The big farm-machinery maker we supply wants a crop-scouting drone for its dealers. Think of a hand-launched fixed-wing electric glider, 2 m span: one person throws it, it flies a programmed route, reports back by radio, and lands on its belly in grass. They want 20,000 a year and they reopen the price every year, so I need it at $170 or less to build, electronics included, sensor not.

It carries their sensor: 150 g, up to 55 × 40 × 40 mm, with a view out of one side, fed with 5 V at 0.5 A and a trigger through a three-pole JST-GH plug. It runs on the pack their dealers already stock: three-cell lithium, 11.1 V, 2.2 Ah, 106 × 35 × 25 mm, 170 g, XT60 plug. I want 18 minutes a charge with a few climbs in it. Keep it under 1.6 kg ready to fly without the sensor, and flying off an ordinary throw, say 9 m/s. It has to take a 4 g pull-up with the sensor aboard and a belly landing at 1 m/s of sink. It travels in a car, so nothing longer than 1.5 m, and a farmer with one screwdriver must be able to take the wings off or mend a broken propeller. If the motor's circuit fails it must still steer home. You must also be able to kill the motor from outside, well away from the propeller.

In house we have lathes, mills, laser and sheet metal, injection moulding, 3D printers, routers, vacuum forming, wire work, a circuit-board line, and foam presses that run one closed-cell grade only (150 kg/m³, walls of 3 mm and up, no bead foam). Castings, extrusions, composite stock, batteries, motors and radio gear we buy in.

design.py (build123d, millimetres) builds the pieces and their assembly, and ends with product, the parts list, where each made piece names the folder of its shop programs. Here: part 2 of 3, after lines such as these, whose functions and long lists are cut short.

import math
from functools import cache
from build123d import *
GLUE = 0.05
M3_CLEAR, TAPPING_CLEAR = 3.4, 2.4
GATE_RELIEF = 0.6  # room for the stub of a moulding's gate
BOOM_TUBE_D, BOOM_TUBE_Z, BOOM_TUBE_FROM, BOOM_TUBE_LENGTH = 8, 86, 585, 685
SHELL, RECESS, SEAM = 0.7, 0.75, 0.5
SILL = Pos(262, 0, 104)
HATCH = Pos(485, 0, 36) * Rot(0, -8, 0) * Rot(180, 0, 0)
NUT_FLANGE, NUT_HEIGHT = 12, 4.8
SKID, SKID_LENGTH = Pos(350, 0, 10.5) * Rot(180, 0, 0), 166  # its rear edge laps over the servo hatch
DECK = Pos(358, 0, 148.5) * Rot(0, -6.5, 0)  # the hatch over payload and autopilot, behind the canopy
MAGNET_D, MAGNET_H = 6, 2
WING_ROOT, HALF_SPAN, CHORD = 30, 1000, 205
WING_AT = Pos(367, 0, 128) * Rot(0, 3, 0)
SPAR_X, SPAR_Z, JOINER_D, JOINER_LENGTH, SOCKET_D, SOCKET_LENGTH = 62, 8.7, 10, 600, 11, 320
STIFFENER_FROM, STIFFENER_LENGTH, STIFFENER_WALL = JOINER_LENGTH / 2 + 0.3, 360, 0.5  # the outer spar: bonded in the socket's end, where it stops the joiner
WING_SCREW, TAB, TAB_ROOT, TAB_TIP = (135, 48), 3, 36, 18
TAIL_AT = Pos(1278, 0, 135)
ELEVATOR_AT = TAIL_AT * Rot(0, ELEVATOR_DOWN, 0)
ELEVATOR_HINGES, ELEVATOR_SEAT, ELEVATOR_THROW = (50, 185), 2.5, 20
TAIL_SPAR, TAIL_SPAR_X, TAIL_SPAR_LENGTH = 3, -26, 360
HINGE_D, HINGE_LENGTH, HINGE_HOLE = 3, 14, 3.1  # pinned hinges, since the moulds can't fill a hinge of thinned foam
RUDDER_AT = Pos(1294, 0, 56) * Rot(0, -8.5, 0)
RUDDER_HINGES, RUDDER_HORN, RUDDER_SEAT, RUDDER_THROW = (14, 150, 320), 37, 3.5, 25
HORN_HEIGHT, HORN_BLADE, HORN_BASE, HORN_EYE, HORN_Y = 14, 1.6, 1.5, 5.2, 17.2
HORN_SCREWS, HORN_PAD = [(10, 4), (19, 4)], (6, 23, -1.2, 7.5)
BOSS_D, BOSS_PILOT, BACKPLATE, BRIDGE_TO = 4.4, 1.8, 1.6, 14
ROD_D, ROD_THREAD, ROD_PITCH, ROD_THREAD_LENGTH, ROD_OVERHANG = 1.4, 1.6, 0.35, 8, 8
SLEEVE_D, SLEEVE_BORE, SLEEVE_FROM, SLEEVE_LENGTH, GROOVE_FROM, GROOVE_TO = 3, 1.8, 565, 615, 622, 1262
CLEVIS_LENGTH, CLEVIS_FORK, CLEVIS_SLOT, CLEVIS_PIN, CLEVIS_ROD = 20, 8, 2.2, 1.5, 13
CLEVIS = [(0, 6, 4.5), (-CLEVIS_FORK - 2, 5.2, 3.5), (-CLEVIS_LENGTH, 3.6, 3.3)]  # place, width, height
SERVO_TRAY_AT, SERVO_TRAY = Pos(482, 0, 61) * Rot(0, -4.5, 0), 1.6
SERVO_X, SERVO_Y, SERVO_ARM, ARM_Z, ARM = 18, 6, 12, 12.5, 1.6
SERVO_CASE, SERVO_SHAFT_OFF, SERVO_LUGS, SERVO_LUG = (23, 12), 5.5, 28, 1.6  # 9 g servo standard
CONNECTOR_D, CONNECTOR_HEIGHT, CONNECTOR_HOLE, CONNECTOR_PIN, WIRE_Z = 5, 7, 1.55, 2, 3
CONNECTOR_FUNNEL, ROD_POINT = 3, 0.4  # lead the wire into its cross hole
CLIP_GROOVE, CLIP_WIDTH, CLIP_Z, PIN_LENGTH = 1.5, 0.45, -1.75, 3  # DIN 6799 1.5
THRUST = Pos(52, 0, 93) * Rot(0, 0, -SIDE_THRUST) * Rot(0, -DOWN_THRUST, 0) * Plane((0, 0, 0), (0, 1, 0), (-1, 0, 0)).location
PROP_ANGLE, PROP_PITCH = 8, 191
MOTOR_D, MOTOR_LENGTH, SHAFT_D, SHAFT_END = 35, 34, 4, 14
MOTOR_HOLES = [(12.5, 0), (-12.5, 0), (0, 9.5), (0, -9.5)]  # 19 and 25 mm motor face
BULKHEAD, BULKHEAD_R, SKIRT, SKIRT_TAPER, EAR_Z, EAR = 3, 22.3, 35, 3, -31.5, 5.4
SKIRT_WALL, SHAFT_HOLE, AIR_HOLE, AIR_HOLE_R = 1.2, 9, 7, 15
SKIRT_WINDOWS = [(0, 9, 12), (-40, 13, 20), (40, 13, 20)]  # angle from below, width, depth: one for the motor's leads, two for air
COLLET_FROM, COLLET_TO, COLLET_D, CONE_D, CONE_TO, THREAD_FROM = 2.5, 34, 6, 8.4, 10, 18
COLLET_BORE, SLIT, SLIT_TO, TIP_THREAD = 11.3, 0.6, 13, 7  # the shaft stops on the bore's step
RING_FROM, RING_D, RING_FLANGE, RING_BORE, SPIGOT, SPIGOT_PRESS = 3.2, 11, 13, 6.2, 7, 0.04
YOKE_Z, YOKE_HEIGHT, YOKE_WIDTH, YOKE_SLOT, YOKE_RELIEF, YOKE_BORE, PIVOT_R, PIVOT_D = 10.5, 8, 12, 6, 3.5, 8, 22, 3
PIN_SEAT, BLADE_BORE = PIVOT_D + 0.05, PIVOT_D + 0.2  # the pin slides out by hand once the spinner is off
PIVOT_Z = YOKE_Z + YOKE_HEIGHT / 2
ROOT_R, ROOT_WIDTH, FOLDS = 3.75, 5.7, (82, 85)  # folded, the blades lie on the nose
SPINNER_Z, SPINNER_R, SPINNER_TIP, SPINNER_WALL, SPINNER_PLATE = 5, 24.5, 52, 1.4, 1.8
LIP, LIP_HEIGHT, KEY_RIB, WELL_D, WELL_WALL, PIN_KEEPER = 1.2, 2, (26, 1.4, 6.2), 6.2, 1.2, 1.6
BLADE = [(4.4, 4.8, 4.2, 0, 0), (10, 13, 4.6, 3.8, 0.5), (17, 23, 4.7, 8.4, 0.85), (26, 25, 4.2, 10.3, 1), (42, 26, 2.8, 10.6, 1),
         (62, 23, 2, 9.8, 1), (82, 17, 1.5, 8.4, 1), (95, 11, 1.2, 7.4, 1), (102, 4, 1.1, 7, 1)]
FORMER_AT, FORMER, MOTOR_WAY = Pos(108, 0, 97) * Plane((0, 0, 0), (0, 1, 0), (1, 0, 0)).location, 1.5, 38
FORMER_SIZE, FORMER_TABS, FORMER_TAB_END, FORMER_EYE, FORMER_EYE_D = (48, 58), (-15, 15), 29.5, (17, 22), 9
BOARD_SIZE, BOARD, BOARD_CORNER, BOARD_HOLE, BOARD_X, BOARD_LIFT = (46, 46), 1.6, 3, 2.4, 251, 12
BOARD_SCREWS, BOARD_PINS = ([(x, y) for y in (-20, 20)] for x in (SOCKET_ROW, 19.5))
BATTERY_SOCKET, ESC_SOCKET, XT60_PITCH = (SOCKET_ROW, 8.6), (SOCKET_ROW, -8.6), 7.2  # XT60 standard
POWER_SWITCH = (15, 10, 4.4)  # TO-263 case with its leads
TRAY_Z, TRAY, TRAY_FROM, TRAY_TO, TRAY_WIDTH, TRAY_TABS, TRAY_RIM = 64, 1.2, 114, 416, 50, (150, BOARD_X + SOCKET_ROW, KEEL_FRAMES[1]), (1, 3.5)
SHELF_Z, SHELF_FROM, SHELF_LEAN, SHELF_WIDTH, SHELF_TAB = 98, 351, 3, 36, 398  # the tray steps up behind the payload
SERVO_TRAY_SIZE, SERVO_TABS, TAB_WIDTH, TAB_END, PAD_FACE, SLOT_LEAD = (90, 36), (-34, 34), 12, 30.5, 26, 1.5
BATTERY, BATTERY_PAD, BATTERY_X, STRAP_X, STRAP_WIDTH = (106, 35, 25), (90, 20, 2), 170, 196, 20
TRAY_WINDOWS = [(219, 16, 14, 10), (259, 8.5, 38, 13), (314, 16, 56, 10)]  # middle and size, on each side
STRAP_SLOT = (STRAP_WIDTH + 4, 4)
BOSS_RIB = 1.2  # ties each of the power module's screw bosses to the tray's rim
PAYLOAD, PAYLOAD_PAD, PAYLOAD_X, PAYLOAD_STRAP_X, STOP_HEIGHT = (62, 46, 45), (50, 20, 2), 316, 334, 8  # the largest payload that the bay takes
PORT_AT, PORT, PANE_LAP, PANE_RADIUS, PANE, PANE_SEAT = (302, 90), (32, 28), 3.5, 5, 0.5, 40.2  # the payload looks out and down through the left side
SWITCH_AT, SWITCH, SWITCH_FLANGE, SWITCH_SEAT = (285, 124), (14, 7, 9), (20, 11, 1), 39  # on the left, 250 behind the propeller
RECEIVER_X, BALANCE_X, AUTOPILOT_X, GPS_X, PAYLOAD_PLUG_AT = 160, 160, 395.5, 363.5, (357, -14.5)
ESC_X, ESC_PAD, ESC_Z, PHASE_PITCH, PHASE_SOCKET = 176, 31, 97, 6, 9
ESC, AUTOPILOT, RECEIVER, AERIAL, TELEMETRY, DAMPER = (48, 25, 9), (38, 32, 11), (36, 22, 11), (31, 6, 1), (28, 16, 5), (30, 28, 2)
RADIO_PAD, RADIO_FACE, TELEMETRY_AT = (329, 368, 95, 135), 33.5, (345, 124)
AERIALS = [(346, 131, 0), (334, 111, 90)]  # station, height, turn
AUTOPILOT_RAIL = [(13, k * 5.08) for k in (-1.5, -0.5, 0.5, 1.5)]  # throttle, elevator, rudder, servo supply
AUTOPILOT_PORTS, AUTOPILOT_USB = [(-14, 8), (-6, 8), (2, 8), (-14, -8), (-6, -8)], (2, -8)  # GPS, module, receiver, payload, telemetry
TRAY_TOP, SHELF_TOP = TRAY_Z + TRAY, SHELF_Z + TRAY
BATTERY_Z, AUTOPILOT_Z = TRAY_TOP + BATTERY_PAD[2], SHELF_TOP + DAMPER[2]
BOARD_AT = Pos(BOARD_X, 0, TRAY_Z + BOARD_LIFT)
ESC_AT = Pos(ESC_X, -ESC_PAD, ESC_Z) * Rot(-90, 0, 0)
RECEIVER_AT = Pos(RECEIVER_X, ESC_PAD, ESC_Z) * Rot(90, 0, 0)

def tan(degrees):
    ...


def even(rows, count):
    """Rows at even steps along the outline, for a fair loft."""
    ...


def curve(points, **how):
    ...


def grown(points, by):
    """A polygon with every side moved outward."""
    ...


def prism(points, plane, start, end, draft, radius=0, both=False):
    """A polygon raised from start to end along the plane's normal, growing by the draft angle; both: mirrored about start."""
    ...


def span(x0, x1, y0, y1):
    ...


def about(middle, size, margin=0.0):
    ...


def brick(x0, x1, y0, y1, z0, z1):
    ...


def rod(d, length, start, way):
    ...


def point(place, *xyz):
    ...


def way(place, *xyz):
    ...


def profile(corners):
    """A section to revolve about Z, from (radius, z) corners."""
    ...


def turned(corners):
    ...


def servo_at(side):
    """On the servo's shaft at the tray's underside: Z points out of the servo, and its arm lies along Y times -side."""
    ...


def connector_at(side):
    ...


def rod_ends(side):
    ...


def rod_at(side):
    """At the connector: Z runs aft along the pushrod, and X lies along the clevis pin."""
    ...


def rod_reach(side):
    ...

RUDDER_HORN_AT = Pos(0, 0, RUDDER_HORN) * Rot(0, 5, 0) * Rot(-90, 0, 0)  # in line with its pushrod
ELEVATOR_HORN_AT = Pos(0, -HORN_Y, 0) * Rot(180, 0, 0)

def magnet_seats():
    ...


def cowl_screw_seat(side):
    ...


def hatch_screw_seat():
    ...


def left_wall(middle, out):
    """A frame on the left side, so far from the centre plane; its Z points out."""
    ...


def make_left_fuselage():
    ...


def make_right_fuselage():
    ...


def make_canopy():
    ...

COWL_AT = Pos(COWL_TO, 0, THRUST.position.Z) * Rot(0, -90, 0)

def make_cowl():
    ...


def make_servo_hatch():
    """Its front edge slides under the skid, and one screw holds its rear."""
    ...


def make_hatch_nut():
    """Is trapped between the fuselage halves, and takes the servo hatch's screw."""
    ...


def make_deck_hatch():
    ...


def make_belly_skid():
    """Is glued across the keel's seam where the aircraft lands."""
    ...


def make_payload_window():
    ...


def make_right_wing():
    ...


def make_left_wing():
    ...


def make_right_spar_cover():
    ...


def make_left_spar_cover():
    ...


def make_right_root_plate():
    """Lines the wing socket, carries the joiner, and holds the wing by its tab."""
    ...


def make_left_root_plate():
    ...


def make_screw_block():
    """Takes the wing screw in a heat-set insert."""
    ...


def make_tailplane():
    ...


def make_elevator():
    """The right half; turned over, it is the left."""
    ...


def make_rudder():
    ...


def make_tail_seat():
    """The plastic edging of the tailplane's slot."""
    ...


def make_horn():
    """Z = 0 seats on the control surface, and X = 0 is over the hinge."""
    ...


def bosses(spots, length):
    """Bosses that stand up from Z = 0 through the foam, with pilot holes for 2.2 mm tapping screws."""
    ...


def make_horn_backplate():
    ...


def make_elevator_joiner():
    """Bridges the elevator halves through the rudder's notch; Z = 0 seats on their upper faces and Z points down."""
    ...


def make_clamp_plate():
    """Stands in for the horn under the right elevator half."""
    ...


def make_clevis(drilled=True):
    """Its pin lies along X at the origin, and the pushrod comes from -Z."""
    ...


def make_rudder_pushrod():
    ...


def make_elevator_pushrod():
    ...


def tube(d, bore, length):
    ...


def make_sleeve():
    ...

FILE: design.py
def make_rod_connector():
    """Swivels in the servo arm and clamps the pushrod."""
    r, pin, groove = CONNECTOR_D / 2, CONNECTOR_PIN / 2, CLIP_GROOVE / 2
    with BuildPart() as connector:
        with BuildSketch(Plane.XZ):
            Polygon((0, -PIN_LENGTH), (pin - 0.2, -PIN_LENGTH), (pin, 0.2 - PIN_LENGTH), (pin, CLIP_Z - CLIP_WIDTH), (groove, CLIP_Z - CLIP_WIDTH),
                    (groove, CLIP_Z), (pin, CLIP_Z), (pin, 0), (r, 0), (r, CONNECTOR_HEIGHT), (0, CONNECTOR_HEIGHT), align=None)
        revolve(axis=Axis.Z)
        with Locations((0, 0, CONNECTOR_HEIGHT)):
            Hole(1.5, CONNECTOR_HEIGHT - WIRE_Z - 0.4)
            Hole(1.25, CONNECTOR_HEIGHT - WIRE_Z + 0.8)
        with Locations((0, 0, WIRE_Z)):
            Cylinder(CONNECTOR_HOLE / 2, 8, rotation=(0, 90, 0), mode=Mode.SUBTRACT)
        with Locations(*[Plane((s * r, 0, WIRE_Z), z_dir=(s, 0, 0)) for s in (1, -1)]):
            CounterSinkHole(CONNECTOR_HOLE / 2, CONNECTOR_FUNNEL / 2, r, 90)
    return connector.part


# ---- Propeller drive

def make_bulkhead(drilled=True):
    """The motor's mount: a cup glued into the foam nose, with two ears for the cowl screws. Its skirt stands between the turning can and the leads."""
    rim = BULKHEAD_R + SKIRT * tan(SKIRT_TAPER)
    with BuildPart() as bulkhead:
        with BuildSketch(Plane.XZ) as section:
            Polygon((SHAFT_HOLE / 2, 0), (BULKHEAD_R, 0), (rim, -SKIRT), (rim - SKIRT_WALL, -SKIRT), (BULKHEAD_R - SKIRT_WALL, -BULKHEAD), (SHAFT_HOLE / 2, -BULKHEAD), align=None)
            fillet(section.vertices().sort_by_distance((BULKHEAD_R, 0))[:2], 1)
        revolve(axis=Axis.Z)
        for side in (1, -1):
            seat = THRUST.inverse() * cowl_screw_seat(side).location
            ear = prism(span(side * (rim - 0.8), side * 35, -EAR / 2, EAR / 2), Plane.XY, -SKIRT, 2 * EAR_Z + SKIRT, -1)
            add(ear.cut(seat * brick(-20, 20, -20, 20, -GLUE, 20)))
            if drilled:
                add(seat * rod(BOSS_PILOT, 12, (0, 0, 1), (0, 0, -1)), mode=Mode.SUBTRACT)
        with Locations(*MOTOR_HOLES):
            Hole(M3_CLEAR / 2, BULKHEAD)
        with PolarLocations(AIR_HOLE_R, 4, 45):
            Hole(AIR_HOLE / 2, BULKHEAD)
        for angle, width, depth in SKIRT_WINDOWS:
            add(Rot(0, 0, angle) * prism(span(-width / 2, width / 2, BULKHEAD_R - 2.2, 30), Plane.XY, -depth, 1, 1), mode=Mode.SUBTRACT)
    return bulkhead.part


def cone_radius(z):
    return CONE_D / 2 - (CONE_D - COLLET_D) / 2 * (z - COLLET_FROM) / (CONE_TO - COLLET_FROM)


def make_collet():
    """Grips the 4 mm motor shaft as the M6 nut draws its cone into the drive ring."""
    r = COLLET_D / 2
    with BuildPart() as collet:
        with BuildSketch(Plane.XZ):
            Polygon((0, COLLET_FROM), (CONE_D / 2, COLLET_FROM), (r, CONE_TO), (r, COLLET_TO - 0.6), (r - 0.6, COLLET_TO), (0, COLLET_TO), align=None)
        revolve(axis=Axis.Z)
        with Locations(Plane.XY.offset(COLLET_FROM).reverse()):
            Hole(SHAFT_D / 2, COLLET_BORE)
            Hole(SHAFT_D / 2 - 0.1, COLLET_BORE + 0.6)
        with Locations((0, 0, COLLET_TO)):
            Hole(1.5, TIP_THREAD)
            Hole(1.25, TIP_THREAD + 1.5)
        Box(12, SLIT, 2 * SLIT_TO, mode=Mode.SUBTRACT)
    return collet.part


RING_THROAT = COLLET_FROM + (CONE_D - RING_BORE) / (CONE_D - COLLET_D) * (CONE_TO - COLLET_FROM)


def make_drive_ring():
    """Closes the collet; its spigot is pressed into the yoke."""
    spigot, top = (YOKE_BORE + SPIGOT_PRESS) / 2, YOKE_Z + SPIGOT
    with BuildPart() as ring:
        with BuildSketch(Plane.XZ):
            Polygon((cone_radius(RING_FROM), RING_FROM), (RING_FLANGE / 2, RING_FROM), (RING_FLANGE / 2, SPINNER_Z), (RING_D / 2, SPINNER_Z),
                    (RING_D / 2, YOKE_Z - 0.3), (RING_D / 2 - 0.3, YOKE_Z), (spigot, YOKE_Z), (spigot, top - 0.3), (spigot - 0.3, top),
                    (RING_BORE / 2, top), (RING_BORE / 2, RING_THROAT), align=None)
        revolve(axis=Axis.Z)
    return ring.part


def make_yoke():
    """Carries both blades; the floor of each slot stops its blade when open."""
    with BuildPart() as yoke:
        with BuildSketch(Plane.XZ):
            SlotCenterToCenter(2 * PIVOT_R, YOKE_HEIGHT)
            with GridLocations(2 * PIVOT_R, 0, 2, 1):
                Circle(PIN_SEAT / 2, mode=Mode.SUBTRACT)
        extrude(amount=YOKE_WIDTH / 2, both=True)
        with GridLocations(2 * (PIVOT_R - ROOT_R + 5), 0, 2, 1):
            Box(10, YOKE_SLOT, 12, mode=Mode.SUBTRACT)
            Box(10 + 2 * GATE_RELIEF, YOKE_RELIEF, 12, mode=Mode.SUBTRACT)
        Hole(YOKE_BORE / 2)
        chamfer(yoke.edges(Select.LAST).filter_by(GeomType.CIRCLE).sort_by(Axis.Z)[0], 0.4)
    return yoke.part


def blade_rows():
    """Sections of the blade: distance from the pivot, width seen from ahead, depth, offset and slope."""
    rows = []
    for x, chord, thick, ahead, share in even(BLADE, 19):
        angle = share * math.atan(PROP_PITCH / (2 * math.pi * (PIVOT_R + x)))
        rows.append((x, chord * math.cos(angle), thick / math.cos(angle), ahead, math.tan(angle)))
    return rows


def make_blade():
    """Open along X from its pivot; its leading edge is toward +Y, for a clockwise turn seen from behind."""
    sections = []
    for x, width, depth, ahead, slope in blade_rows():
        camber, points = 0.3 * min((x - BLADE[0][0]) / 25, 1), []
        for k in range(12):
            u, v = math.sin(k * math.pi / 6), -math.cos(k * math.pi / 6)
            full = math.copysign(abs(round(v, 9)) ** 0.8, v) * (1 + camber * u)
            points.append((x, u * width / 2, ahead + slope * u * width / 2 + depth / 2 * (full + camber * v * v)))
        sections.append(Wire([curve(points, periodic=True)]))
    with BuildPart() as blade:
        with BuildSketch(Plane.XZ):
            Circle(ROOT_R)
            Polygon((0, -ROOT_R), (1.3, -3.5), (6, -1.8), (6, 3.2), (1.3, ROOT_R), (-ROOT_R, ROOT_R), (-ROOT_R, 0), align=None)
        extrude(amount=ROOT_WIDTH / 2, both=True)
        add(Solid.make_loft(sections))
        Cylinder(BLADE_BORE / 2, 10, rotation=(90, 0, 0), mode=Mode.SUBTRACT)
    return blade.part


def spinner_profile(inset):
    base = SPINNER_Z + SPINNER_PLATE + 0.2
    shape = [(1, 0), (0.965, 0.2), (0.87, 0.42), (0.7, 0.65), (0.47, 0.85), (0.2, 1)]
    return [(SPINNER_R * u - inset * (1 - 0.35 * v), base + (SPINNER_TIP - base - 1.5 * inset) * v) for u, v in shape]


def spinner_body(inset=0.0):
    points = spinner_profile(inset)
    with BuildPart() as body:
        with BuildSketch(Plane.XZ):
            with BuildLine():
                Spline(points)
                Polyline(points[-1], (0, points[-1][1]), (0, points[0][1]), points[0])
            make_face()
        revolve(axis=Axis.Z)
    return body.part


WELL_FLOOR = COLLET_TO + 2


def spinner_well():
    return turned([(0, WELL_FLOOR), (WELL_D / 2, WELL_FLOOR), (WELL_D / 2 + 0.3, SPINNER_TIP + 1), (0, SPINNER_TIP + 1)])


def spinner_slots():
    return prism(span(-SPINNER_R - 3, SPINNER_R + 3, -YOKE_WIDTH / 2, YOKE_WIDTH / 2), Plane.XY, PIVOT_Z + 6.5, 0, 3)


def make_spinner():
    with BuildPart() as spinner:
        add(spinner_body())
        add(spinner_body(SPINNER_WALL), mode=Mode.SUBTRACT)
        # The well whose floor the screw clamps on the collet's tip
        revolve(profile([(0, COLLET_TO), (WELL_D / 2 + WELL_WALL, COLLET_TO), (WELL_D / 2 + WELL_WALL + 0.3, SPINNER_TIP - 1), (0, SPINNER_TIP - 1)]))
        add(spinner_well(), mode=Mode.SUBTRACT)
        Hole(M3_CLEAR / 2)
        # Four cheeks cover the ends of the pivot pins
        for side in (1, -1):
            for end in (1, -1):
                cheek = span(end * (PIVOT_R - PIVOT_D), end * (SPINNER_R + 2), side * (YOKE_WIDTH / 2 + 0.1), side * (YOKE_WIDTH / 2 + PIN_KEEPER))
                add(prism(cheek, Plane.XY, PIVOT_Z - 4, PIVOT_Z + 15, 1) & spinner_body(SPINNER_WALL / 2))
        # Slots for the yoke and the blades
        add(spinner_slots(), mode=Mode.SUBTRACT)
    return spinner.part


def make_spinner_backplate():
    top, bore, hub = SPINNER_Z + SPINNER_PLATE, RING_D / 2 + 0.1, RING_D / 2 + 1.5
    lip = SPINNER_R - SPINNER_WALL - 0.15
    with BuildPart() as plate:
        with BuildSketch(Plane.XZ) as section:
            Polygon((bore, SPINNER_Z), (SPINNER_R, SPINNER_Z), (SPINNER_R, top), (lip, top), (lip - 0.3, top + LIP_HEIGHT), (lip - LIP + 0.1, top + LIP_HEIGHT),
                    (lip - LIP, top), (hub, top), (hub - 0.1, YOKE_Z - 0.1), (bore, YOKE_Z - 0.1), align=None)
            fillet(section.vertices().sort_by_distance((lip - LIP, top))[0], 0.7)
        revolve(axis=Axis.Z)
        # Two ribs key it to the yoke, and two notches let the blades fold
        with BuildSketch(Plane.XY.offset(top)):
            with GridLocations(0, YOKE_WIDTH + KEY_RIB[1] + 0.1, 1, 2):
                Rectangle(*KEY_RIB[:2])
        extrude(amount=KEY_RIB[2], taper=1)
        with GridLocations(2 * (PIVOT_R + 2), 0, 2, 1):
            Box(12, YOKE_WIDTH + 0.6, 30, mode=Mode.SUBTRACT)
    return plate.part


# ---- Equipment

def make_former():
    """Braces the nose. The motor comes out aft through its middle, and the motor's leads pass through a corner."""
    with BuildPart() as former:
        with BuildSketch():
            RectangleRounded(*FORMER_SIZE, 6)
            with Locations(*[(0, y) for y in FORMER_TABS]):
                Rectangle(2 * FORMER_TAB_END, TAB_WIDTH)
            Circle(MOTOR_WAY / 2, mode=Mode.SUBTRACT)
            with GridLocations(2 * FORMER_EYE[0], 2 * FORMER_EYE[1], 2, 2):
                Circle(FORMER_EYE_D / 2, mode=Mode.SUBTRACT)
        extrude(amount=FORMER)
    return former.part


def make_power_module():
    with BuildPart() as board:
        with BuildSketch():
            RectangleRounded(*BOARD_SIZE, BOARD_CORNER)
            with Locations(*BOARD_SCREWS, *BOARD_PINS):
                Circle(BOARD_HOLE / 2, mode=Mode.SUBTRACT)
            with Locations(BATTERY_SOCKET, ESC_SOCKET), GridLocations(0, XT60_PITCH, 1, 2):
                Circle(2.25, mode=Mode.SUBTRACT)
        extrude(amount=BOARD)
    return board.part


def tray_underside():
    """Side view of the equipment tray's underside: floor, riser, shelf."""
    foot, height = SHELF_FROM + TRAY - SHELF_LEAN, SHELF_Z - TRAY_Z
    return [(TRAY_FROM - 30, 0), (foot, 0), (foot + SHELF_LEAN, height), (TRAY_TO + 30, height)]


def make_equipment_tray():
    """Carries battery, power module and payload on its floor, and GPS receiver and autopilot on its shelf. Lips and the riser stop the loads fore and aft."""
    under, foot, (rim, rim_height) = tray_underside(), SHELF_FROM - SHELF_LEAN, TRAY_RIM
    over = [(x - TRAY * (0 < k < 3), z + TRAY) for k, (x, z) in enumerate(under)]
    edge = [(TRAY_FROM, TRAY_WIDTH / 2), (foot - 1, TRAY_WIDTH / 2), (foot - 1, SHELF_WIDTH / 2), (TRAY_TO, SHELF_WIDTH / 2)]
    stops = (BATTERY_X - BATTERY[0] / 2 - 1, PAYLOAD_X - PAYLOAD[0] / 2 - 1)
    with BuildPart() as tray:
        with BuildSketch(Plane.XZ):
            Polygon(*under, *over[::-1], align=None)
        extrude(amount=TRAY_WIDTH, both=True)
        add(prism(edge + [(x, -y) for x, y in edge[::-1]], Plane.XY, 0, SHELF_Z, -0.7, 1.5), mode=Mode.INTERSECT)
        for x, z in (*((x, 0) for x in TRAY_TABS), (SHELF_TAB, SHELF_Z - TRAY_Z)):
            with BuildSketch(Plane.XY.offset(z)):
                with Locations((x, 0)):
                    RectangleRounded(TAB_WIDTH, 2 * TAB_END, 2)
            extrude(amount=TRAY)
        with BuildSketch():
            for x, y, length, width in TRAY_WINDOWS:
                with Locations((x, y), (x, -y)):
                    RectangleRounded(length, width, 3)
            with Locations((STRAP_X, 0)), GridLocations(0, BATTERY[1] + STRAP_SLOT[1], 1, 2):
                RectangleRounded(*STRAP_SLOT, 1.5)
        extrude(amount=TRAY, mode=Mode.SUBTRACT)
        # Rims, and the lips ahead of battery and payload
        for side in (1, -1):
            add(prism(span(TRAY_FROM + 2, foot - 3, side * (TRAY_WIDTH / 2 - 0.1 - rim), side * (TRAY_WIDTH / 2 - 0.1)), Plane.XY, TRAY, TRAY + rim_height, -1))
        for x in stops:
            add(prism(about((x, 0), (TRAY, BATTERY[1])), Plane.XY, TRAY, TRAY + STOP_HEIGHT, -0.7))
        # The power module stands on two screw bosses and two posts with pins
        with Locations((BOARD_X, 0, TRAY)):
            with Locations(*BOARD_SCREWS):
                Cone(2.5, 2.2, BOARD_LIFT - TRAY, align=(Align.CENTER, Align.CENTER, Align.MIN))
            with Locations(*BOARD_PINS):
                Cone(1.9, 1.7, BOARD_LIFT - TRAY, align=(Align.CENTER, Align.CENTER, Align.MIN))
                with Locations((0, 0, BOARD_LIFT - TRAY)):
                    Cone(1, 0.8, 2 * BOARD, align=(Align.CENTER, Align.CENTER, Align.MIN))
        for x, y in BOARD_SCREWS:
            rib = span(BOARD_X + x - BOSS_RIB / 2, BOARD_X + x + BOSS_RIB / 2, y, math.copysign(TRAY_WIDTH / 2 - rim / 2, y))
            add(prism(rib, Plane.XY, TRAY, TRAY + rim_height, -1))
        with Locations((BOARD_X, 0, 0)), Locations(*BOARD_SCREWS):
            Cone(BOSS_PILOT / 2 + 0.15, BOSS_PILOT / 2 - 0.06, BOARD_LIFT, align=(Align.CENTER, Align.CENTER, Align.MIN), mode=Mode.SUBTRACT)
    return tray.part


def servo_screws(side):
    """Both lug holes of a servo, in the tray's plane."""
    return [(-side * (SERVO_X + SERVO_SHAFT_OFF) + dx, side * SERVO_Y) for dx in (-SERVO_LUGS / 2, SERVO_LUGS / 2)]


def make_servo_tray():
    length, width = SERVO_TRAY_SIZE
    outside, pilots = bosses([spot for side in (1, -1) for spot in servo_screws(side)], 4)
    with BuildPart() as tray:
        with BuildSketch():
            RectangleRounded(length, width, 4)
            with Locations(*[(x, 0) for x in SERVO_TABS]):
                RectangleRounded(TAB_WIDTH, 2 * TAB_END, 1)
            with Locations(*[(-side * (SERVO_X + SERVO_SHAFT_OFF), side * SERVO_Y) for side in (1, -1)]):
                Rectangle(SERVO_CASE[0] + 0.3, SERVO_CASE[1] + 0.4, mode=Mode.SUBTRACT)
        extrude(amount=SERVO_TRAY)
        with BuildSketch(Plane.XY.offset(SERVO_TRAY)):
            with GridLocations(0, width - 3, 1, 2):
                Rectangle(length - 8, 1.2)
        extrude(amount=3, taper=1)
        with Locations((0, 0, SERVO_TRAY)):
            add(outside)
            add(pilots, mode=Mode.SUBTRACT)
    return tray.part


# ---- Bought parts

def make_motor_stator():
    face = -BULKHEAD
    with BuildPart() as stator:
        revolve(profile([(0, face), (MOTOR_D / 2 - 2, face), (MOTOR_D / 2 - 0.5, face - 2), (MOTOR_D / 2 - 0.5, face - 7), (5, face - 7),
                    (5, face - MOTOR_LENGTH + 4), (0, face - MOTOR_LENGTH + 4)]))
        with BuildSketch(Plane.XY.offset(face - 10)):
            Circle(14.2)
            with PolarLocations(12, 12):
                Rectangle(7, 1.6, mode=Mode.SUBTRACT)
        extrude(amount=-16)
        with Locations((0, 0, face)):
            Hole(SHAFT_D / 2 + 0.02)
            with Locations(*MOTOR_HOLES):
                Hole(1.5, 6.2)
            with PolarLocations(13, 4, 45):
                Hole(2.5, 7)
    return stator.part


def make_motor_rotor():
    face, back, r = -BULKHEAD, -BULKHEAD - MOTOR_LENGTH, SHAFT_D / 2
    with BuildPart() as rotor:
        revolve(profile([(0, SHAFT_END), (r - 0.3, SHAFT_END), (r, SHAFT_END - 0.3), (r, face + 0.7), (3.5, face + 0.7), (3.5, face + 0.05), (r, face + 0.05),
                    (r, back + 3.95), (4, back + 3.95), (4, back + 3), (14.6, back + 3), (14.6, face - 7.6), (MOTOR_D / 2, face - 7.6),
                    (MOTOR_D / 2, back + 2), (MOTOR_D / 2 - 2, back), (4.5, back), (4.5, back - 3), (0, back - 3)]))
        with Locations((0, 0, back)), PolarLocations(10, 5):
            Cylinder(3, 7, mode=Mode.SUBTRACT)
    return rotor.part


def make_servo_case():
    length, width = SERVO_CASE
    with BuildPart() as case:
        with BuildSketch(Plane.XY.offset(-16)):
            with Locations((-SERVO_SHAFT_OFF, 0)):
                RectangleRounded(length, width, 1)
        extrude(amount=22)
        with BuildSketch():
            with Locations((-SERVO_SHAFT_OFF, 0)):
                RectangleRounded(SERVO_LUGS + 4.5, width, 1)
                with GridLocations(SERVO_LUGS, 0, 2, 1):
                    Circle(1.15, mode=Mode.SUBTRACT)
        extrude(amount=SERVO_LUG)
        with BuildSketch(Plane.XY.offset(6)):
            Circle(width / 2 - 0.2)
            with Locations((-6, 0)):
                Circle(2.7)
        extrude(amount=3.5)
        revolve(profile([(0, 4.95), (4, 4.95), (4, 7.05), (2.43, 7.05), (2.43, 10), (0, 10)]), mode=Mode.SUBTRACT)
    return case.part


def make_servo_output():
    with BuildPart() as output:
        revolve(profile([(0, 5), (3.9, 5), (3.9, 7), (2.4, 7), (2.4, ARM_Z), (1, ARM_Z), (1, ARM_Z - 4), (0, ARM_Z - 4)]))
    return output.part


def make_servo_arm():
    with BuildPart() as arm:
        with BuildSketch(Plane.XY.offset(ARM_Z)):
            Polygon((-3.4, 0), (3.4, 0), (2.5, SERVO_ARM), (-2.5, SERVO_ARM), align=None)
            Circle(3.5)
            with Locations((0, SERVO_ARM)):
                Circle(2.5)
                Circle(CONNECTOR_PIN / 2 + 0.04, mode=Mode.SUBTRACT)
            with Locations((0, 6), (0, 8.5)):
                Circle(0.5, mode=Mode.SUBTRACT)
            Circle(1.1, mode=Mode.SUBTRACT)
        extrude(amount=ARM)
        revolve(profile([(2.4, ARM_Z), (3.5, ARM_Z), (3.5, ARM_Z - 2.6), (2.4, ARM_Z - 2.6)]))
    return arm.part


def hinge_shank(start):
    r = HINGE_D / 2
    return Rot(0, 90, 0) * turned([(0, start), (r, start), (r, HINGE_LENGTH - 3), (0.5, HINGE_LENGTH), (0, HINGE_LENGTH)])


def make_hinge_tongue():
    with BuildPart() as leaf:
        add(Rot(0, 0, 180) * hinge_shank(HINGE_D / 2 + 0.1))
        with BuildSketch(Plane.XZ):
            with Locations((-1, 0)):
                SlotCenterToCenter(2, 2.4)
        extrude(amount=0.5, both=True)
        Cylinder(0.5, 2.8, rotation=(90, 0, 0))
    return leaf.part


def make_hinge_fork():
    with BuildPart() as leaf:
        add(hinge_shank(0))
        Sphere(HINGE_D / 2 - 0.01)
        Box(HINGE_D + 0.2, 1.1, 4, mode=Mode.SUBTRACT)
        Cylinder(0.525, 4, rotation=(90, 0, 0), mode=Mode.SUBTRACT)
    return leaf.part


def box_unit(length, width, height, radius=1.5):
    with BuildPart() as unit:
        Box(length, width, height, align=(Align.CENTER, Align.CENTER, Align.MIN))
        fillet(unit.edges().filter_by(Axis.X), radius)
    return unit.part


def make_battery():
    return box_unit(*BATTERY, 3)


def strap(width, height):
    """A closed loop round a load of this section and the tray under it."""
    with BuildPart() as loop:
        with BuildSketch(Plane.YZ):
            with Locations((0, height / 2)):
                RectangleRounded(width + 2, height + 2, 2)
                Rectangle(width, height, mode=Mode.SUBTRACT)
        extrude(amount=STRAP_WIDTH / 2, both=True)
    return loop.part


def make_speed_controller():
    """With its capacitor at the supply's end, and three 3.5 mm bullet sockets for the motor's leads at the other."""
    with BuildPart() as unit:
        add(box_unit(*ESC, 2))
        with Locations((ESC[0] / 2 + 4, 0, ESC[2] / 2)):
            Cylinder(4, 10, rotation=(0, 90, 0))
        with Locations((-ESC[0] / 2, 0, ESC[2] / 2)), GridLocations(0, PHASE_PITCH, 1, 3):
            Cylinder(2.5, 2 * PHASE_SOCKET, rotation=(0, 90, 0))
    return unit.part


def make_receiver():
    with BuildPart() as unit:
        add(box_unit(*RECEIVER))
        with Locations((RECEIVER[0] / 2, 0, RECEIVER[2] / 2)):
            Box(6, 2.5, 7.6)
    return unit.part


def make_autopilot():
    """With four keyed 3-pin plugs in its rail at the rear, five keyed sockets, and a USB-C socket that faces the deck hatch."""
    with BuildPart() as unit:
        add(box_unit(*AUTOPILOT))
        with Locations((0, 0, AUTOPILOT[2])):
            with Locations(*AUTOPILOT_RAIL):
                Box(7.6, 2.5, 12, align=(Align.CENTER, Align.CENTER, Align.MIN))
            with Locations(*AUTOPILOT_PORTS):
                Box(4.5, 11, 4, align=(Align.CENTER, Align.CENTER, Align.MIN))
        with BuildSketch(Plane.XY.offset(AUTOPILOT[2])):
            with Locations(AUTOPILOT_USB):
                SlotOverall(8.4, 2.6, rotation=90)
        extrude(amount=-6.2, mode=Mode.SUBTRACT)
    return unit.part


def make_stop_switch():
    with BuildPart() as switch:
        Box(*SWITCH, align=(Align.CENTER, Align.CENTER, Align.MAX))
        with BuildSketch():
            RectangleRounded(*SWITCH_FLANGE[:2], 2)
        extrude(amount=SWITCH_FLANGE[2])
        with Locations((2, 0, SWITCH_FLANGE[2])):
            Box(4, 4, 3, align=(Align.CENTER, Align.CENTER, Align.MIN))
    return switch.part


def make_gps():
    with BuildPart() as unit:
        add(box_unit(22, 22, 4, 0.5))
        with Locations((0, 0, 4)):
            Box(18, 18, 4, align=(Align.CENTER, Align.CENTER, Align.MIN))
    return unit.part


def xt60(by):
    """The keyed outline of an XT60 plug, drawn in by a margin."""
    with BuildSketch() as outline:
        Polygon(*grown([(-7.8, -4.1), (5.2, -4.1), (7.8, -1.5), (7.8, 1.5), (5.2, 4.1), (-7.8, 4.1)], -by), align=None)
    return outline.sketch


def xt60_male():
    with BuildPart() as socket:
        extrude(xt60(0), amount=16)
        extrude(xt60(0.9).moved(Pos(0, 0, 8)), amount=8, mode=Mode.SUBTRACT)
    return socket.part


def xt60_female():
    with BuildPart() as plug:
        extrude(xt60(0), amount=8)
        extrude(xt60(0.88), amount=-7.8)
    return plug.part


def stock_bar(length, width, height):
    with BuildPart() as bar:
        Box(width, length, height, align=(Align.CENTER, Align.CENTER, Align.MIN))
    return bar.part


def pan_screw(d, length, head, height, point_length=0.3):
    tip = 0.2 if point_length > 1 else d / 2 - point_length
    with BuildPart() as screw:
        revolve(profile([(0, -length), (tip, -length), (d / 2, point_length - length), (d / 2, 0), (head / 2, 0), (head / 2, 0.5 * height), (0.31 * head, height), (0, height)]))
        with Locations((0, 0, height)):
            for angle in (0, 90):
                Box(0.5 * head, 0.12 * head, height, rotation=(0, 0, angle), mode=Mode.SUBTRACT)
    return screw.part


def make_grub_screw():
    with BuildPart() as screw:
        revolve(profile([(0, -3), (1.15, -3), (1.5, -2.65), (1.5, 0), (0, 0)]))
        with BuildSketch():
            RegularPolygon(0.75, 6, major_radius=False)
        extrude(amount=-1.2, mode=Mode.SUBTRACT)
    return screw.part


def make_nut():
    with BuildPart() as nut:
        with BuildSketch():
            RegularPolygon(5, 6, major_radius=False)
        extrude(amount=5.2)
        revolve(profile([(3, 0), (5, 0), (6, 0.6), (6, 4.6), (5, 5.2), (3, 5.2)]), mode=Mode.INTERSECT)
    return nut.part


def make_insert():
    with BuildPart() as insert:
        revolve(profile([(1.5, 0), (2, 0), (2, -4), (1.5, -4)]))
    return insert.part


def make_e_clip():
    with BuildPart() as clip:
        add(tube(4, CLIP_GROOVE, 0.4))
        with Locations((2, 0, 0)):
            Box(4, 1.3, 2, mode=Mode.SUBTRACT)
    return clip.part


def make_spring_pin():
    with BuildPart() as pin:
        with BuildSketch():
            Circle(CLEVIS_PIN / 2 + 0.02)
            Circle(CLEVIS_PIN / 2 - 0.3, mode=Mode.SUBTRACT)
            Rectangle(0.15, CLEVIS_PIN, align=(Align.CENTER, Align.MIN), mode=Mode.SUBTRACT)
        extrude(amount=CLEVIS[0][1])
    return pin.part


def dowel(d, length, edge):
    with BuildPart() as pin:
        Cylinder(d / 2, length, align=(Align.CENTER, Align.CENTER, Align.MIN))
        chamfer(pin.edges().filter_by(GeomType.CIRCLE), edge)
    return pin.part


if __name__ == "__main__":
    AIR = Rot(0, 0, -90)
    SIDES, FLIP = (1, -1), Rot(180, 0, 0)
    motor, wing, tail, flap, rudder = (AIR * place for place in (THRUST, WING_AT, TAIL_AT, ELEVATOR_AT, RUDDER_AT))
    hub = motor * Rot(0, 0, PROP_ANGLE)
    pivots = [hub * Rot(0, 0, angle) * Pos(PIVOT_R, 0, PIVOT_Z) for angle in (0, 180)]
    board, hatch_screw = AIR * BOARD_AT, AIR * hatch_screw_seat().location
    plug, esc_plug = board * Pos(*BATTERY_SOCKET, BOARD) * Rot(0, 0, -90), board * Pos(*ESC_SOCKET, BOARD) * Rot(0, 0, 90)
    male, female = xt60_male(), xt60_female()
    servos = [AIR * servo_at(side) * Rot(0, 0, 90 + 90 * side) * Rot(0, 0, 180) for side in SIDES]
    arms = [AIR * servo_at(side) * Rot(0, 0, 90 + 90 * side) for side in SIDES]
    connectors = [AIR * connector_at(side) for side in SIDES]
    rods = [AIR * rod_at(side) for side in SIDES]
    clevises = [place * Pos(0, 0, rod_reach(side)) for place, side in zip(rods, SIDES)]
    sleeves = [place * Pos(0, 0, SLEEVE_FROM - rod_ends(side)[0].X) for place, side in zip(rods, SIDES)]
    horns = [rudder * RUDDER_HORN_AT * Pos(0, 0, RUDDER_SEAT), flap * ELEVATOR_HORN_AT * Pos(0, 0, ELEVATOR_SEAT)]
    clamp = flap * Pos(0, HORN_Y, -ELEVATOR_SEAT - HORN_BASE)
    tongues, forks = ([place * Pos(0, side * y, 0) for side in SIDES for y in ELEVATOR_HINGES] + [rudder * Pos(0, 0, z) * Rot(90, 0, 0) for z in RUDDER_HINGES]
                      for place in (tail, flap))
    magnets = [AIR * seat.location for seat in magnet_seats()]

    wing_screws = [wing * Pos(WING_SCREW[0], side * WING_SCREW[1], 0) for side in SIDES]
    tray = lambda x, z=TRAY_TOP: AIR * Pos(x, 0, z)
    m3, tapping, m2 = pan_screw(3, 8, 5.6, 2.4), pan_screw(2.2, 6.5, 4.2, 1.83, 1.76), pan_screw(2, 5, 4, 1.6)
    magnet, pivot_pin, clevis_pin = dowel(MAGNET_D, MAGNET_H, 0.15), dowel(PIVOT_D, YOKE_WIDTH, 0.3), make_spring_pin()
    blade, elevator, horn, clevis, sleeve = make_blade(), make_elevator(), make_horn(), make_clevis(), make_sleeve()
    tongue, fork, connector, block, aerial = make_hinge_tongue(), make_hinge_fork(), make_rod_connector(), make_screw_block(), box_unit(*AERIAL, 0.2)
    washer = tube(7, 3.2, 0.5)
    case, output, arm, grub, clip = make_servo_case(), make_servo_output(), make_servo_arm(), make_grub_screw(), make_e_clip()
    socket, insert = tube(SOCKET_D, JOINER_D + 0.1, SOCKET_LENGTH), make_insert()
    stiffener = tube(JOINER_D, JOINER_D - 2 * STIFFENER_WALL, STIFFENER_LENGTH)

    assembly = Compound(children=[
        AIR * make_left_fuselage(),  # Left fuselage half-1
        AIR * make_right_fuselage(),  # Right fuselage half-1
        AIR * Pos(BOOM_TUBE_FROM + 0.5, 0, BOOM_TUBE_Z) * Rot(0, 90, 0) * tube(BOOM_TUBE_D, BOOM_TUBE_D - 1, BOOM_TUBE_LENGTH),  # Boom tube-1
        AIR * COWL_AT * make_cowl(),  # Cowl-1
        *[AIR * cowl_screw_seat(side).location * Pos(0, 0, SHELL) * tapping for side in SIDES],  # Cowl screw
        AIR * SILL * make_canopy(),  # Canopy-1
        AIR * HATCH * make_servo_hatch(),  # Servo hatch-1
        hatch_screw * Pos(0, 0, -NUT_HEIGHT - 0.1) * make_hatch_nut(),  # Hatch nut-1
        hatch_screw * Pos(0, 0, SHELL) * tapping,  # Hatch screw-1
        AIR * SKID * make_belly_skid(),  # Belly skid-1
        AIR * DECK * make_deck_hatch(),  # Deck hatch-1
        AIR * left_wall(PORT_AT, PANE_SEAT + GLUE) * make_payload_window(),  # Payload window-1
        *[place * Pos(0, 0, -MAGNET_H - 0.25) * magnet for place in magnets],  # Lid magnet
        *[place * Pos(0, 0, -2 * MAGNET_H - 0.25) * magnet for place in magnets],  # Seat magnet
        wing * make_right_wing(),  # Right wing-1
        wing * make_left_wing(),  # Left wing-1
        wing * make_right_spar_cover(),  # Right spar cover-1
        wing * make_left_spar_cover(),  # Left spar cover-1
        wing * make_right_root_plate(),  # Right root plate-1
        wing * make_left_root_plate(),  # Left root plate-1
        wing * Pos(SPAR_X, -JOINER_LENGTH / 2, SPAR_Z) * Rot(-90, 0, 0) * tube(JOINER_D, JOINER_D - 2, JOINER_LENGTH),  # Wing joiner-1
        *[wing * Pos(SPAR_X, side * WING_ROOT, SPAR_Z) * Rot(-90 * side, 0, 0) * socket for side in SIDES],  # Joiner socket
        *[wing * Pos(SPAR_X, side * STIFFENER_FROM, SPAR_Z) * Rot(-90 * side, 0, 0) * stiffener for side in SIDES],  # Wing stiffener
        *[place * block for place in wing_screws],  # Screw block
        *[place * FLIP * insert for place in wing_screws],  # Threaded insert
        *[place * Pos(0, 0, -TAB + 0.25) * FLIP * m3 for place in wing_screws],  # Wing screw
        tail * make_tail_seat(),  # Tail seat-1
        tail * make_tailplane(),  # Tailplane-1
        tail * Pos(TAIL_SPAR_X, 0, -0.7 - TAIL_SPAR) * stock_bar(TAIL_SPAR_LENGTH, TAIL_SPAR, TAIL_SPAR),  # Tailplane spar-1
        *[place * elevator for place in (flap, flap * FLIP)],  # Elevator half
        flap * Pos(0, 0, ELEVATOR_SEAT) * FLIP * make_elevator_joiner(),  # Elevator joiner-1
        clamp * make_clamp_plate(),  # Clamp plate-1
        rudder * make_rudder(),  # Rudder-1
        *[place * tongue for place in tongues],  # Hinge tongue
        *[place * fork for place in forks],  # Hinge fork
        *[place * horn for place in horns],  # Control horn
        rudder * RUDDER_HORN_AT * Pos(0, 0, -RUDDER_SEAT) * make_horn_backplate(),  # Horn backplate-1
        *[place * Pos(x, y, HORN_BASE) * tapping for place in horns for x, y in HORN_SCREWS],  # Horn screw
        *[clamp * Pos(x, y, 0) * FLIP * tapping for x, y in HORN_SCREWS],  # Horn screw
        clevises[0] * Pos(0, 0, -CLEVIS_ROD) * make_rudder_pushrod(),  # Rudder pushrod-1
        clevises[1] * Pos(0, 0, -CLEVIS_ROD) * make_elevator_pushrod(),  # Elevator pushrod-1
        *[place * clevis for place in clevises],  # Clevis
        *[place * Rot(0, 90, 0) * Pos(0, 0, -3) * clevis_pin for place in clevises],  # Clevis pin
        *[place * sleeve for place in sleeves],  # Pushrod sleeve
        AIR * SERVO_TRAY_AT * make_servo_tray(),  # Servo tray-1
        *[place * case for place in servos],  # Servo case
        *[place * output for place in arms],  # Servo output
        *[place * arm for place in arms],  # Servo arm
        *[place * Pos(0, 0, ARM_Z + ARM) * m2 for place in arms],  # Arm screw
        *[AIR * SERVO_TRAY_AT * Pos(x, y, -SERVO_LUG) * FLIP * tapping for side in SIDES for x, y in servo_screws(side)],  # Servo screw
        *[place * connector for place in connectors],  # Rod connector
        *[place * Pos(0, 0, CLIP_Z - 0.42) * clip for place in connectors],  # E-clip
        *[place * Pos(0, 0, WIRE_Z + ROD_D / 2 + 3) * grub for place in connectors],  # Grub screw with thread lock
        motor * make_bulkhead(),  # Motor bulkhead-1
        motor * make_motor_stator(),  # Motor stator-1
        hub * make_motor_rotor(),  # Motor rotor-1
        *[motor * Pos(x, y, 0) * washer for x, y in MOTOR_HOLES],  # Motor washer
        *[motor * Pos(x, y, 0.5) * m3 for x, y in MOTOR_HOLES],  # Motor screw with thread lock
        hub * make_collet(),  # Collet-1
        hub * make_drive_ring(),  # Drive ring-1
        hub * make_spinner_backplate(),  # Spinner backplate-1
        hub * Pos(0, 0, PIVOT_Z) * make_yoke(),  # Yoke-1
        *[place * blade for place in pivots],  # Propeller blade
        *[place * Rot(90, 0, 0) * Pos(0, 0, -YOKE_WIDTH / 2) * pivot_pin for place in pivots],  # Pivot pin
        hub * Pos(0, 0, YOKE_Z + YOKE_HEIGHT) * tube(12, 6.4, 1.6),  # Hub washer-1
        hub * Pos(0, 0, YOKE_Z + YOKE_HEIGHT + 1.6) * make_nut(),  # Hub nut-1
        hub * make_spinner(),  # Spinner-1
        hub * Pos(0, 0, WELL_FLOOR) * m3,  # Spinner screw with nylon patch-1
        AIR * FORMER_AT * make_former(),  # Former-1
        board * make_power_module(),  # Power module-1
        board * Pos(0, 0, BOARD) * box_unit(*POWER_SWITCH, 0.3),  # Power switch-1
        *[board * Pos(x, y, BOARD) * tapping for x, y in BOARD_SCREWS],  # Board screw
        plug * male,  # Battery socket-1
        plug * Pos(0, 0, 16) * female,  # Battery plug-1
        esc_plug * Pos(0, 0, 8) * FLIP * female,  # Controller socket-1
        esc_plug * Pos(0, 0, 24) * FLIP * male,  # Controller plug-1
        tray(0, TRAY_Z) * make_equipment_tray(),  # Equipment tray-1
        AIR * RECEIVER_AT * make_receiver(),  # Receiver-1
        AIR * ESC_AT * make_speed_controller(),  # Speed controller-1
        AIR * left_wall(SWITCH_AT, SWITCH_SEAT + GLUE) * make_stop_switch(),  # Motor stop switch-1
        tray(AUTOPILOT_X, SHELF_TOP) * box_unit(*DAMPER, 0.3),  # Autopilot pad-1
        tray(AUTOPILOT_X, AUTOPILOT_Z) * make_autopilot(),  # Autopilot-1
        tray(GPS_X, SHELF_TOP) * make_gps(),  # GPS receiver-1
        AIR * left_wall(TELEMETRY_AT, RADIO_FACE) * FLIP * box_unit(*TELEMETRY),  # Telemetry radio-1
        *[AIR * Pos(x, RADIO_FACE, z) * Rot(90, 0, turn) * aerial for x, z, turn in AERIALS],  # Aerial
        tray(PAYLOAD_X) * box_unit(*PAYLOAD_PAD, 0.3),  # Payload pad-1
        tray(PAYLOAD_STRAP_X, TRAY_Z) * strap(TRAY_WIDTH, TRAY + PAYLOAD_PAD[2] + PAYLOAD[2]),  # Payload strap-1
        AIR * Pos(*PAYLOAD_PLUG_AT, SHELF_TOP) * box_unit(5.7, 5, 4.2, 0.3),  # Payload plug-1
        tray(BATTERY_X) * box_unit(*BATTERY_PAD, 0.3),  # Battery pad-1
        tray(BATTERY_X, BATTERY_Z) * make_battery(),  # Battery-1
        tray(STRAP_X, TRAY_Z) * strap(BATTERY[1], BATTERY_Z + BATTERY[2] - TRAY_Z),  # Battery strap-1
        tray(BALANCE_X, BATTERY_Z + BATTERY[2]) * Pos(0, -8, 0) * box_unit(7.6, 12.3, 4.8, 0.3),  # Balance plug-1
    ])

    def at(place, *xyz):
        return [round(v, 4) for v in point(place, *xyz)]

    def toward(place, *xyz):
        return [round(v, 6) for v in way(place, *xyz)]

    def copies(name, *numbers):
        return [f"{name}-{n}" for n in numbers]

    def made(name, material, finish, **more):
        return {name: {"folder": name.lower().replace(" ", "_"), "material": material, "finish": finish, **more}}

    def bought(name, what, material=None, finish=None, grams=None, **more):
        return {name: {"bought": what, **{k: v for k, v in (("material", material), ("finish", finish), ("grams", grams)) if v}, **more}}

    def thread(male, d, pitch, start, end):
        return {"male": male, "d": d, "pitch": pitch, "from": list(start), "to": list(end)}

    def put(names, place=None, *xyz, travel=60, **more):
        step = {"put": [names] if isinstance(names, str) else names, **more}
        return {**step, "from": toward(place, *xyz), "travel": travel} if place else step

    def fed(names, *moves):
        """Goes in through a hatch; the moves lead from its place outward, in the airframe's frame."""
        return put(names, path=[toward(AIR, *move) for move in moves])

    def group(name, *steps):
        return {"group": name, "steps": list(steps)}

    def cable(d, colour, leaves, *points, arrives):
        """Through points of the airframe; leaves and arrives are its headings at both ends."""
        spots = [Vector(p) for p in points]
        legs = [(b - a).normalized() for a, b in zip(spots, spots[1:])]
        headings = [Vector(leaves), *(a + b for a, b in zip(legs, legs[1:])), Vector(arrives)]
        return {"d": d, "finish": f"{colour} rubber", "through": [["airframe", at(AIR, *p), toward(AIR, *w.normalized())] for p, w in zip(spots, headings)]}

    def ribbon(d, colours, leaves, *points, arrives):
        """Cores side by side."""
        return [cable(d, colour, leaves, *(Vector(p) + Vector(0, (k - (len(colours) - 1) / 2) * d, 0) for p in points), arrives=arrives) for k, colour in enumerate(colours)]

    def wing_steps(name, n):
        return group(name.lower() + " wing", group(f"spar {n}", put(f"Joiner socket-{n}"), put(f"Wing stiffener-{n}", wing, 0, SIDES[n - 1], 0, travel=60)), put(f"{name} wing-1"),
                     *[put(part, wing, 0, 0, -1, travel=30) for part in (f"@spar {n}", f"Screw block-{n}")],
                     put(f"Threaded insert-{n}", wing, 0, 0, -1, travel=15), put(f"{name} spar cover-1", wing, 0, 0, -1))

    def servo_steps(n):
        return [put([f"Servo case-{n}", f"Servo output-{n}"], servos[n - 1], 0, 0, 1, travel=40),
                put(copies("Servo screw", 2 * n - 1, 2 * n), servos[n - 1], 0, 0, 1, travel=25),
                group(f"arm {n}", put(f"Servo arm-{n}"), put(f"Rod connector-{n}", arms[n - 1], 0, 0, 1, travel=10), put(f"E-clip-{n}", connectors[n - 1], -1, 0, 0, travel=10)),
                put(f"@arm {n}", arms[n - 1], 0, 0, 1, travel=15), put(f"Arm screw-{n}", arms[n - 1], 0, 0, 1, travel=15)]

    def hinge_pairs(*numbers):
        return copies("Hinge tongue", *numbers) + copies("Hinge fork", *numbers)

    WHITE, BLACK = "#f4f2ec plastic", "black plastic"
    HALVES = ["Left fuselage half-1", "Right fuselage half-1"]
    PADS = ["Battery pad-1", "Payload pad-1", "Autopilot pad-1"]
    MOTOR = "brushless outrunner motor 480 class 960 rpm/V, 35 x 34, 14 poles, 11.1 V 28 A, two ball bearings"
    SERVO = "9 g servo 5 V 0.18 N m with potentiometer"
    HINGE = "nylon hinge point 3 mm, pinned"
    AFT, FORE, UP, DOWN = (1, 0, 0), (-1, 0, 0), (0, 0, 1), (0, 0, -1)
    module = lambda x, y, z=0: point(BOARD_AT, x, y, BOARD + z)
    pole = lambda socket, sign: module(socket[0], socket[1] + sign * XT60_PITCH / 2, 24)
    esc = lambda end, up, out=0: point(ESC_AT, end * (ESC[0] / 2 + out), -up, ESC[2] / 2)
    radio = lambda end, up, out=0: point(RECEIVER_AT, end * (RECEIVER[0] / 2 + out), up, RECEIVER[2] / 2)
    pack = lambda y: (BATTERY_X - BATTERY[0] / 2 + 4, y, BATTERY_Z + BATTERY[2])
    stop = lambda x, up=1.5: point(left_wall(SWITCH_AT, SWITCH_SEAT), x, up, -SWITCH[2])
    rail = [(AUTOPILOT_X + x, y, AUTOPILOT_Z + AUTOPILOT[2] + 12) for x, y in AUTOPILOT_RAIL]
    ports = [(AUTOPILOT_X + x, y, AUTOPILOT_Z + AUTOPILOT[2] + 4) for x, y in AUTOPILOT_PORTS]
    leads = [point(AIR.inverse() * place, SERVO_CASE[0] / 2 - SERVO_SHAFT_OFF, 0, -13) for place in servos]
    RADIO = ("brown", "red", "orange")
    LINKS = [("rudder", 1, "Rudder pushrod-1"), ("elevator", 2, "Elevator pushrod-1")]

    product = {
        "name": "Hand-launched fixed-wing drone (2 m electric motor glider aircraft)",
        "yearly": 20000,
        "pieces": {
            # Most such airframes are solid bead foam of 45 kg/m3. The presses mould only a closed-cell foam of 150 kg/m3, which has no beads and fills walls of 3 mm;
            # solid, it would weigh 1.9 kg and balance behind the neutral point, so wings and fuselage are ribbed shells on carbon tubes
            **{k: v for name in ("Left fuselage half", "Right fuselage half", "Right wing", "Left wing", "Right spar cover", "Left spar cover",
                                 "Tailplane", "Elevator half", "Rudder") for k, v in made(name, "foam", WHITE).items()},
            **made("Canopy", "PETG", "#141c26 plastic"), **made("Cowl", "ABS", WHITE), **made("Servo hatch", "ABS", WHITE),
            **made("Deck hatch", "ABS", WHITE), **made("Belly skid", "ABS", WHITE), **made("Hatch nut", "PA6", WHITE), **made("Payload window", "PET", "clear"),
            **made("Right root plate", "ABS", WHITE), **made("Left root plate", "ABS", WHITE), **made("Screw block", "ABS", WHITE),
            **made("Tail seat", "ABS", WHITE), **made("Former", "ABS", WHITE), **made("Motor bulkhead", "PA6-GF30", WHITE),
            **made("Spinner", "ASA", WHITE), **made("Spinner backplate", "PA6-GF30", WHITE), **made("Propeller blade", "PA6-GF30", BLACK),
            **made("Control horn", "PA6", WHITE), **made("Horn backplate", "PA6", WHITE), **made("Clamp plate", "PA6", WHITE),
            **made("Elevator joiner", "PA6-GF30", WHITE),
            **made("Clevis", "PA6", WHITE, threads=[thread(False, ROD_THREAD, ROD_PITCH, (0, 0, -CLEVIS_LENGTH), (0, 0, 1 - CLEVIS_ROD))]),
            # The pushrods are hard-drawn spring wire of this grade
            **{k: v for name in ("Rudder pushrod", "Elevator pushrod") for k, v in
               made(name, "stainless steel 304", "stainless steel", flexible=True, threads=[thread(True, ROD_THREAD, ROD_PITCH, (0, 0, 0), (0, 0, -ROD_THREAD_LENGTH))]).items()},
            **made("Pushrod sleeve", "PA6", "#4a4034 plastic"), **made("Rod connector", "brass C360", "brass"),
            **made("Collet", "aluminium 7075-T6", "aluminium", threads=[thread(True, COLLET_D, 1, (0, 0, COLLET_TO), (0, 0, THREAD_FROM)),
                                                                       thread(False, 3, 0.5, (0, 0, COLLET_TO), (0, 0, COLLET_TO - TIP_THREAD))]),
            **made("Drive ring", "aluminium 7075-T6", "aluminium"), **made("Yoke", "aluminium 6061-T6", "aluminium"),
            **made("Equipment tray", "ABS", WHITE), **made("Servo tray", "ABS", WHITE), **made("Power module", "FR4", "green plastic"),
            **bought("Wing joiner", "carbon fibre tube 10 x 8 x 600", "carbon fibre", BLACK, 26),
            **bought("Joiner socket", "glass fibre tube 11 x 10.1 x 320", "glass fibre", "#d8d6b8 plastic", 9),
            **bought("Wing stiffener", "carbon fibre tube 10 x 9 x 360", "carbon fibre", BLACK, 8.3),
            **bought("Tailplane spar", "carbon fibre square rod 3 x 3 x 360", "carbon fibre", BLACK, 5),
            **bought("Boom tube", "carbon fibre tube 8 x 7 x 685", "carbon fibre", BLACK, 12.5),
            **bought("Motor stator", MOTOR, "steel", "blackened steel", 48, threads=[thread(False, 3, 0.5, (x, y, -BULKHEAD), (x, y, -BULKHEAD - 6)) for x, y in MOTOR_HOLES]),
            **bought("Motor rotor", MOTOR, "steel", "blackened steel", 42),
            **bought("Servo case", SERVO, "PC", "#1f8fb0 plastic", 8),
            **bought("Servo output", SERVO, "acetal (POM)", WHITE, 0.6, threads=[thread(False, 2, 0.4, (0, 0, ARM_Z), (0, 0, ARM_Z - 4))]),
            **bought("Servo arm", "splined single arm 12 mm for a 9 g servo", "PA6", WHITE, 0.3),
            **bought("Hinge tongue", HINGE, "PA6", WHITE, 0.1), **bought("Hinge fork", HINGE, "PA6", WHITE, 0.1),
            **bought("Clevis pin", "slotted spring pin ISO 8752 1.5 x 6", "stainless steel 420", "stainless steel", 0.06),
            **bought("Speed controller", "brushless speed controller 30 A 11.1 V with brake, signal-loss and low-voltage cut-off", "PVC", BLACK, 30),
            **bought("Receiver", "six-channel 2.4 GHz radio receiver 5 V", "ABS", BLACK, 8),
            **bought("Aerial", "flat 2.4 GHz dipole antenna board on a coaxial lead", "FR4", BLACK, 0.6),
            **bought("Autopilot", "autopilot flight controller 5 V with gyros, barometer, USB-C and servo rail", "ABS", "dark grey plastic", 20),
            **bought("Autopilot pad", "self-adhesive damping foam 2 x 28 x 30", "foam", BLACK, 0.3),
            **bought("Telemetry radio", "two-way telemetry radio 915 MHz 100 mW 5 V with built-in antenna", "PVC", BLACK, 4),
            **bought("Motor stop switch", "miniature two-pole slide switch 12 V 0.5 A, on-off, with flange", "PA6", "red plastic", 1.5),
            **bought("Power switch", "electronic high-side power switch 12 V 40 A, 1 milliohm, TO-263, off when its input is open", "FR4", BLACK, 1.5),
            **bought("Payload pad", "self-adhesive hook-and-loop tape 20 x 50", "fabric", "black fabric", 0.6),
            **bought("Payload strap", "hook-and-loop strap 20 x 250", "fabric", "black fabric", 2.5, flexible=True),
            **bought("Payload plug", "JST-GH three-pole cable plug, 5 V 0.5 A and trigger", "PA6", WHITE, 0.1),
            **bought("GPS receiver", "GPS receiver module 5 V with patch antenna", "ceramic", "#c9b48a plastic", 8),
            **bought("Battery", "lithium-polymer battery 3S 11.1 V 2.2 Ah 25C with balance lead", "PVC", "#c0281e plastic", 170),
            **bought("Battery pad", "self-adhesive hook-and-loop tape 20 x 90", "fabric", "black fabric", 1),
            **bought("Battery strap", "hook-and-loop strap 20 x 200", "fabric", "black fabric", 2, flexible=True),
            **bought("Balance plug", "JST-XH four-pole cable plug", "PA6", WHITE, 0.5),
            **bought("Battery socket", "XT60 male board connector 60 A", "PA6", "yellow plastic", 3.5),
            **bought("Battery plug", "XT60 female cable plug 60 A", "PA6", "yellow plastic", 3.5),
            **bought("Controller socket", "XT60 female board connector 60 A", "PA6", "yellow plastic", 3.5),
            **bought("Controller plug", "XT60 male cable plug 60 A", "PA6", "yellow plastic", 3.5),
            **{name: {"bought": what} for what, names in {
                "ISO7045 M3x8": ("Motor screw with thread lock", "Spinner screw with nylon patch", "Wing screw"), "ISO7045 M2x5": ("Arm screw",),
                "TAPPING 2.2x6.5": ("Cowl screw", "Hatch screw", "Horn screw", "Servo screw", "Board screw"), "ISO4026 M3x3": ("Grub screw with thread lock",),
                "ISO4032 M6": ("Hub nut",), "ISO7089 M6": ("Hub washer",), "ISO7089 M3": ("Motor washer",), "ISO2338 3x12": ("Pivot pin",),
                "DIN6799 1.5": ("E-clip",), "INSERT M3x4": ("Threaded insert",), "MAGNET 6x2": ("Lid magnet", "Seat magnet")}.items() for name in names},
        },
        "bodies": {
            "airframe": HALVES,
            "propeller": ["Motor rotor-1", "Collet-1", "Drive ring-1", "Spinner backplate-1", "Yoke-1", *copies("Pivot pin", 1, 2),
                          "Hub washer-1", "Hub nut-1", "Spinner-1", "Spinner screw with nylon patch-1"],
            "blade 1": ["Propeller blade-1"], "blade 2": ["Propeller blade-2"],
            "rudder": ["Rudder-1", "Control horn-1", "Horn backplate-1", *copies("Horn screw", 1, 2), *copies("Hinge fork", 5, 6, 7)],
            "elevator": [*copies("Elevator half", 1, 2), "Elevator joiner-1", "Clamp plate-1", "Control horn-2", *copies("Horn screw", 3, 4, 5, 6),
                         *copies("Hinge fork", 1, 2, 3, 4)],
            **{f"{name} servo": [f"Servo output-{n}", f"Servo arm-{n}", f"Arm screw-{n}"] for name, n, _ in LINKS},
            **{f"{name} rod": [wire, f"Rod connector-{n}", f"E-clip-{n}", f"Grub screw with thread lock-{n}", f"Clevis-{n}", f"Clevis pin-{n}"] for name, n, wire in LINKS},
        },
        "joins": [
            [*HALVES, "glue"],
            *[[copy, half, "glue"] for half in HALVES for copy in ("Boom tube-1", "Motor bulkhead-1", "Former-1", "Equipment tray-1", "Servo tray-1", "Tail seat-1",
                                                                   "Belly skid-1", "Hatch nut-1", *copies("Seat magnet", 1, 2, 3, 4), *copies("Hinge tongue", 5, 6, 7))],
            *[[f"Lid magnet-{n}", cover, "glue"] for n, cover in zip((1, 2, 3, 4), ["Canopy-1"] * 2 + ["Deck hatch-1"] * 2)],
            *[[f"Lid magnet-{n}", f"Seat magnet-{n}", "magnet"] for n in (1, 2, 3, 4)],
            *[[copy, f"{name} wing-1", "glue"] for name, n in (("Right", 1), ("Left", 2))
              for copy in (f"{name} spar cover-1", f"Joiner socket-{n}", f"Wing stiffener-{n}", f"Screw block-{n}")],
            *[[f"Wing stiffener-{n}", f"Joiner socket-{n}", "glue"] for n in (1, 2)],
            *[[copy, "Left fuselage half-1", "glue"] for copy in ("Payload window-1", "Motor stop switch-1")],
            *[[copy, f"{name} fuselage half-1", "glue"] for name, n in (("Right", 1), ("Left", 2)) for copy in (f"{name} root plate-1", f"Pushrod sleeve-{n}")],
            # The inserts are set by heat, and their knurl isn't drawn
            *[[f"Threaded insert-{n}", f"Screw block-{n}", "press"] for n in (1, 2)],
            *[[copy, "Tailplane-1", "glue"] for copy in ("Tail seat-1", "Tailplane spar-1", *copies("Hinge tongue", 1, 2, 3, 4))],
            *[[f"Hinge fork-{n}", surface, "glue"] for n, surface in enumerate(copies("Elevator half", 1, 1, 2, 2) + copies("Rudder", 1, 1, 1), 1)],
            *[[f"Elevator half-{n}", "Elevator joiner-1", "glue"] for n in (1, 2)],
            # Each servo arm is pushed on a spline, which isn't drawn, and held by its screw
            *[[a.format(n), b.format(n), how] for n in (1, 2) for a, b, how in (
                ("Clevis pin-{}", "Clevis-{}", "press"), ("Servo arm-{}", "Servo output-{}", "press"), ("E-clip-{}", "Rod connector-{}", "snap"))],
            ["Drive ring-1", "Yoke-1", "press"],
            # A taper closes the collet as the hub nut is tightened; no screw crosses its slit
            ["Collet-1", "Motor rotor-1", "clamp"],
            # Pads and electronics stick on double-sided tape and peel off; the tape is too thin to draw
            *[[copy, "Equipment tray-1", "glue"] for copy in (*PADS, "GPS receiver-1")], ["Autopilot-1", "Autopilot pad-1", "glue"],
            *[[copy, "Left fuselage half-1", "glue"] for copy in ("Speed controller-1", "Telemetry radio-1")],
            *[[copy, "Right fuselage half-1", "glue"] for copy in ("Receiver-1", *copies("Aerial", 1, 2))],
            # Hook and loop closes the straps, and keeps battery and payload from sliding on their pads
            ["Battery strap-1", "Battery-1", "tie"], ["Battery strap-1", "Equipment tray-1", "tie"], ["Payload strap-1", "Equipment tray-1", "tie"],
            # The balance plug and the payload's plug hang on their leads
            ["Balance plug-1", "Battery-1", "rests"], ["Payload plug-1", "Equipment tray-1", "rests"],
            ["Power switch-1", "Power module-1", "solder"],
            # Sprung contacts, which aren't drawn, hold the power plugs; they are pulled by hand
            *[join for name in ("Battery", "Controller") for join in ([f"{name} socket-1", "Power module-1", "solder"], [f"{name} plug-1", f"{name} socket-1", "press"])],
        ],
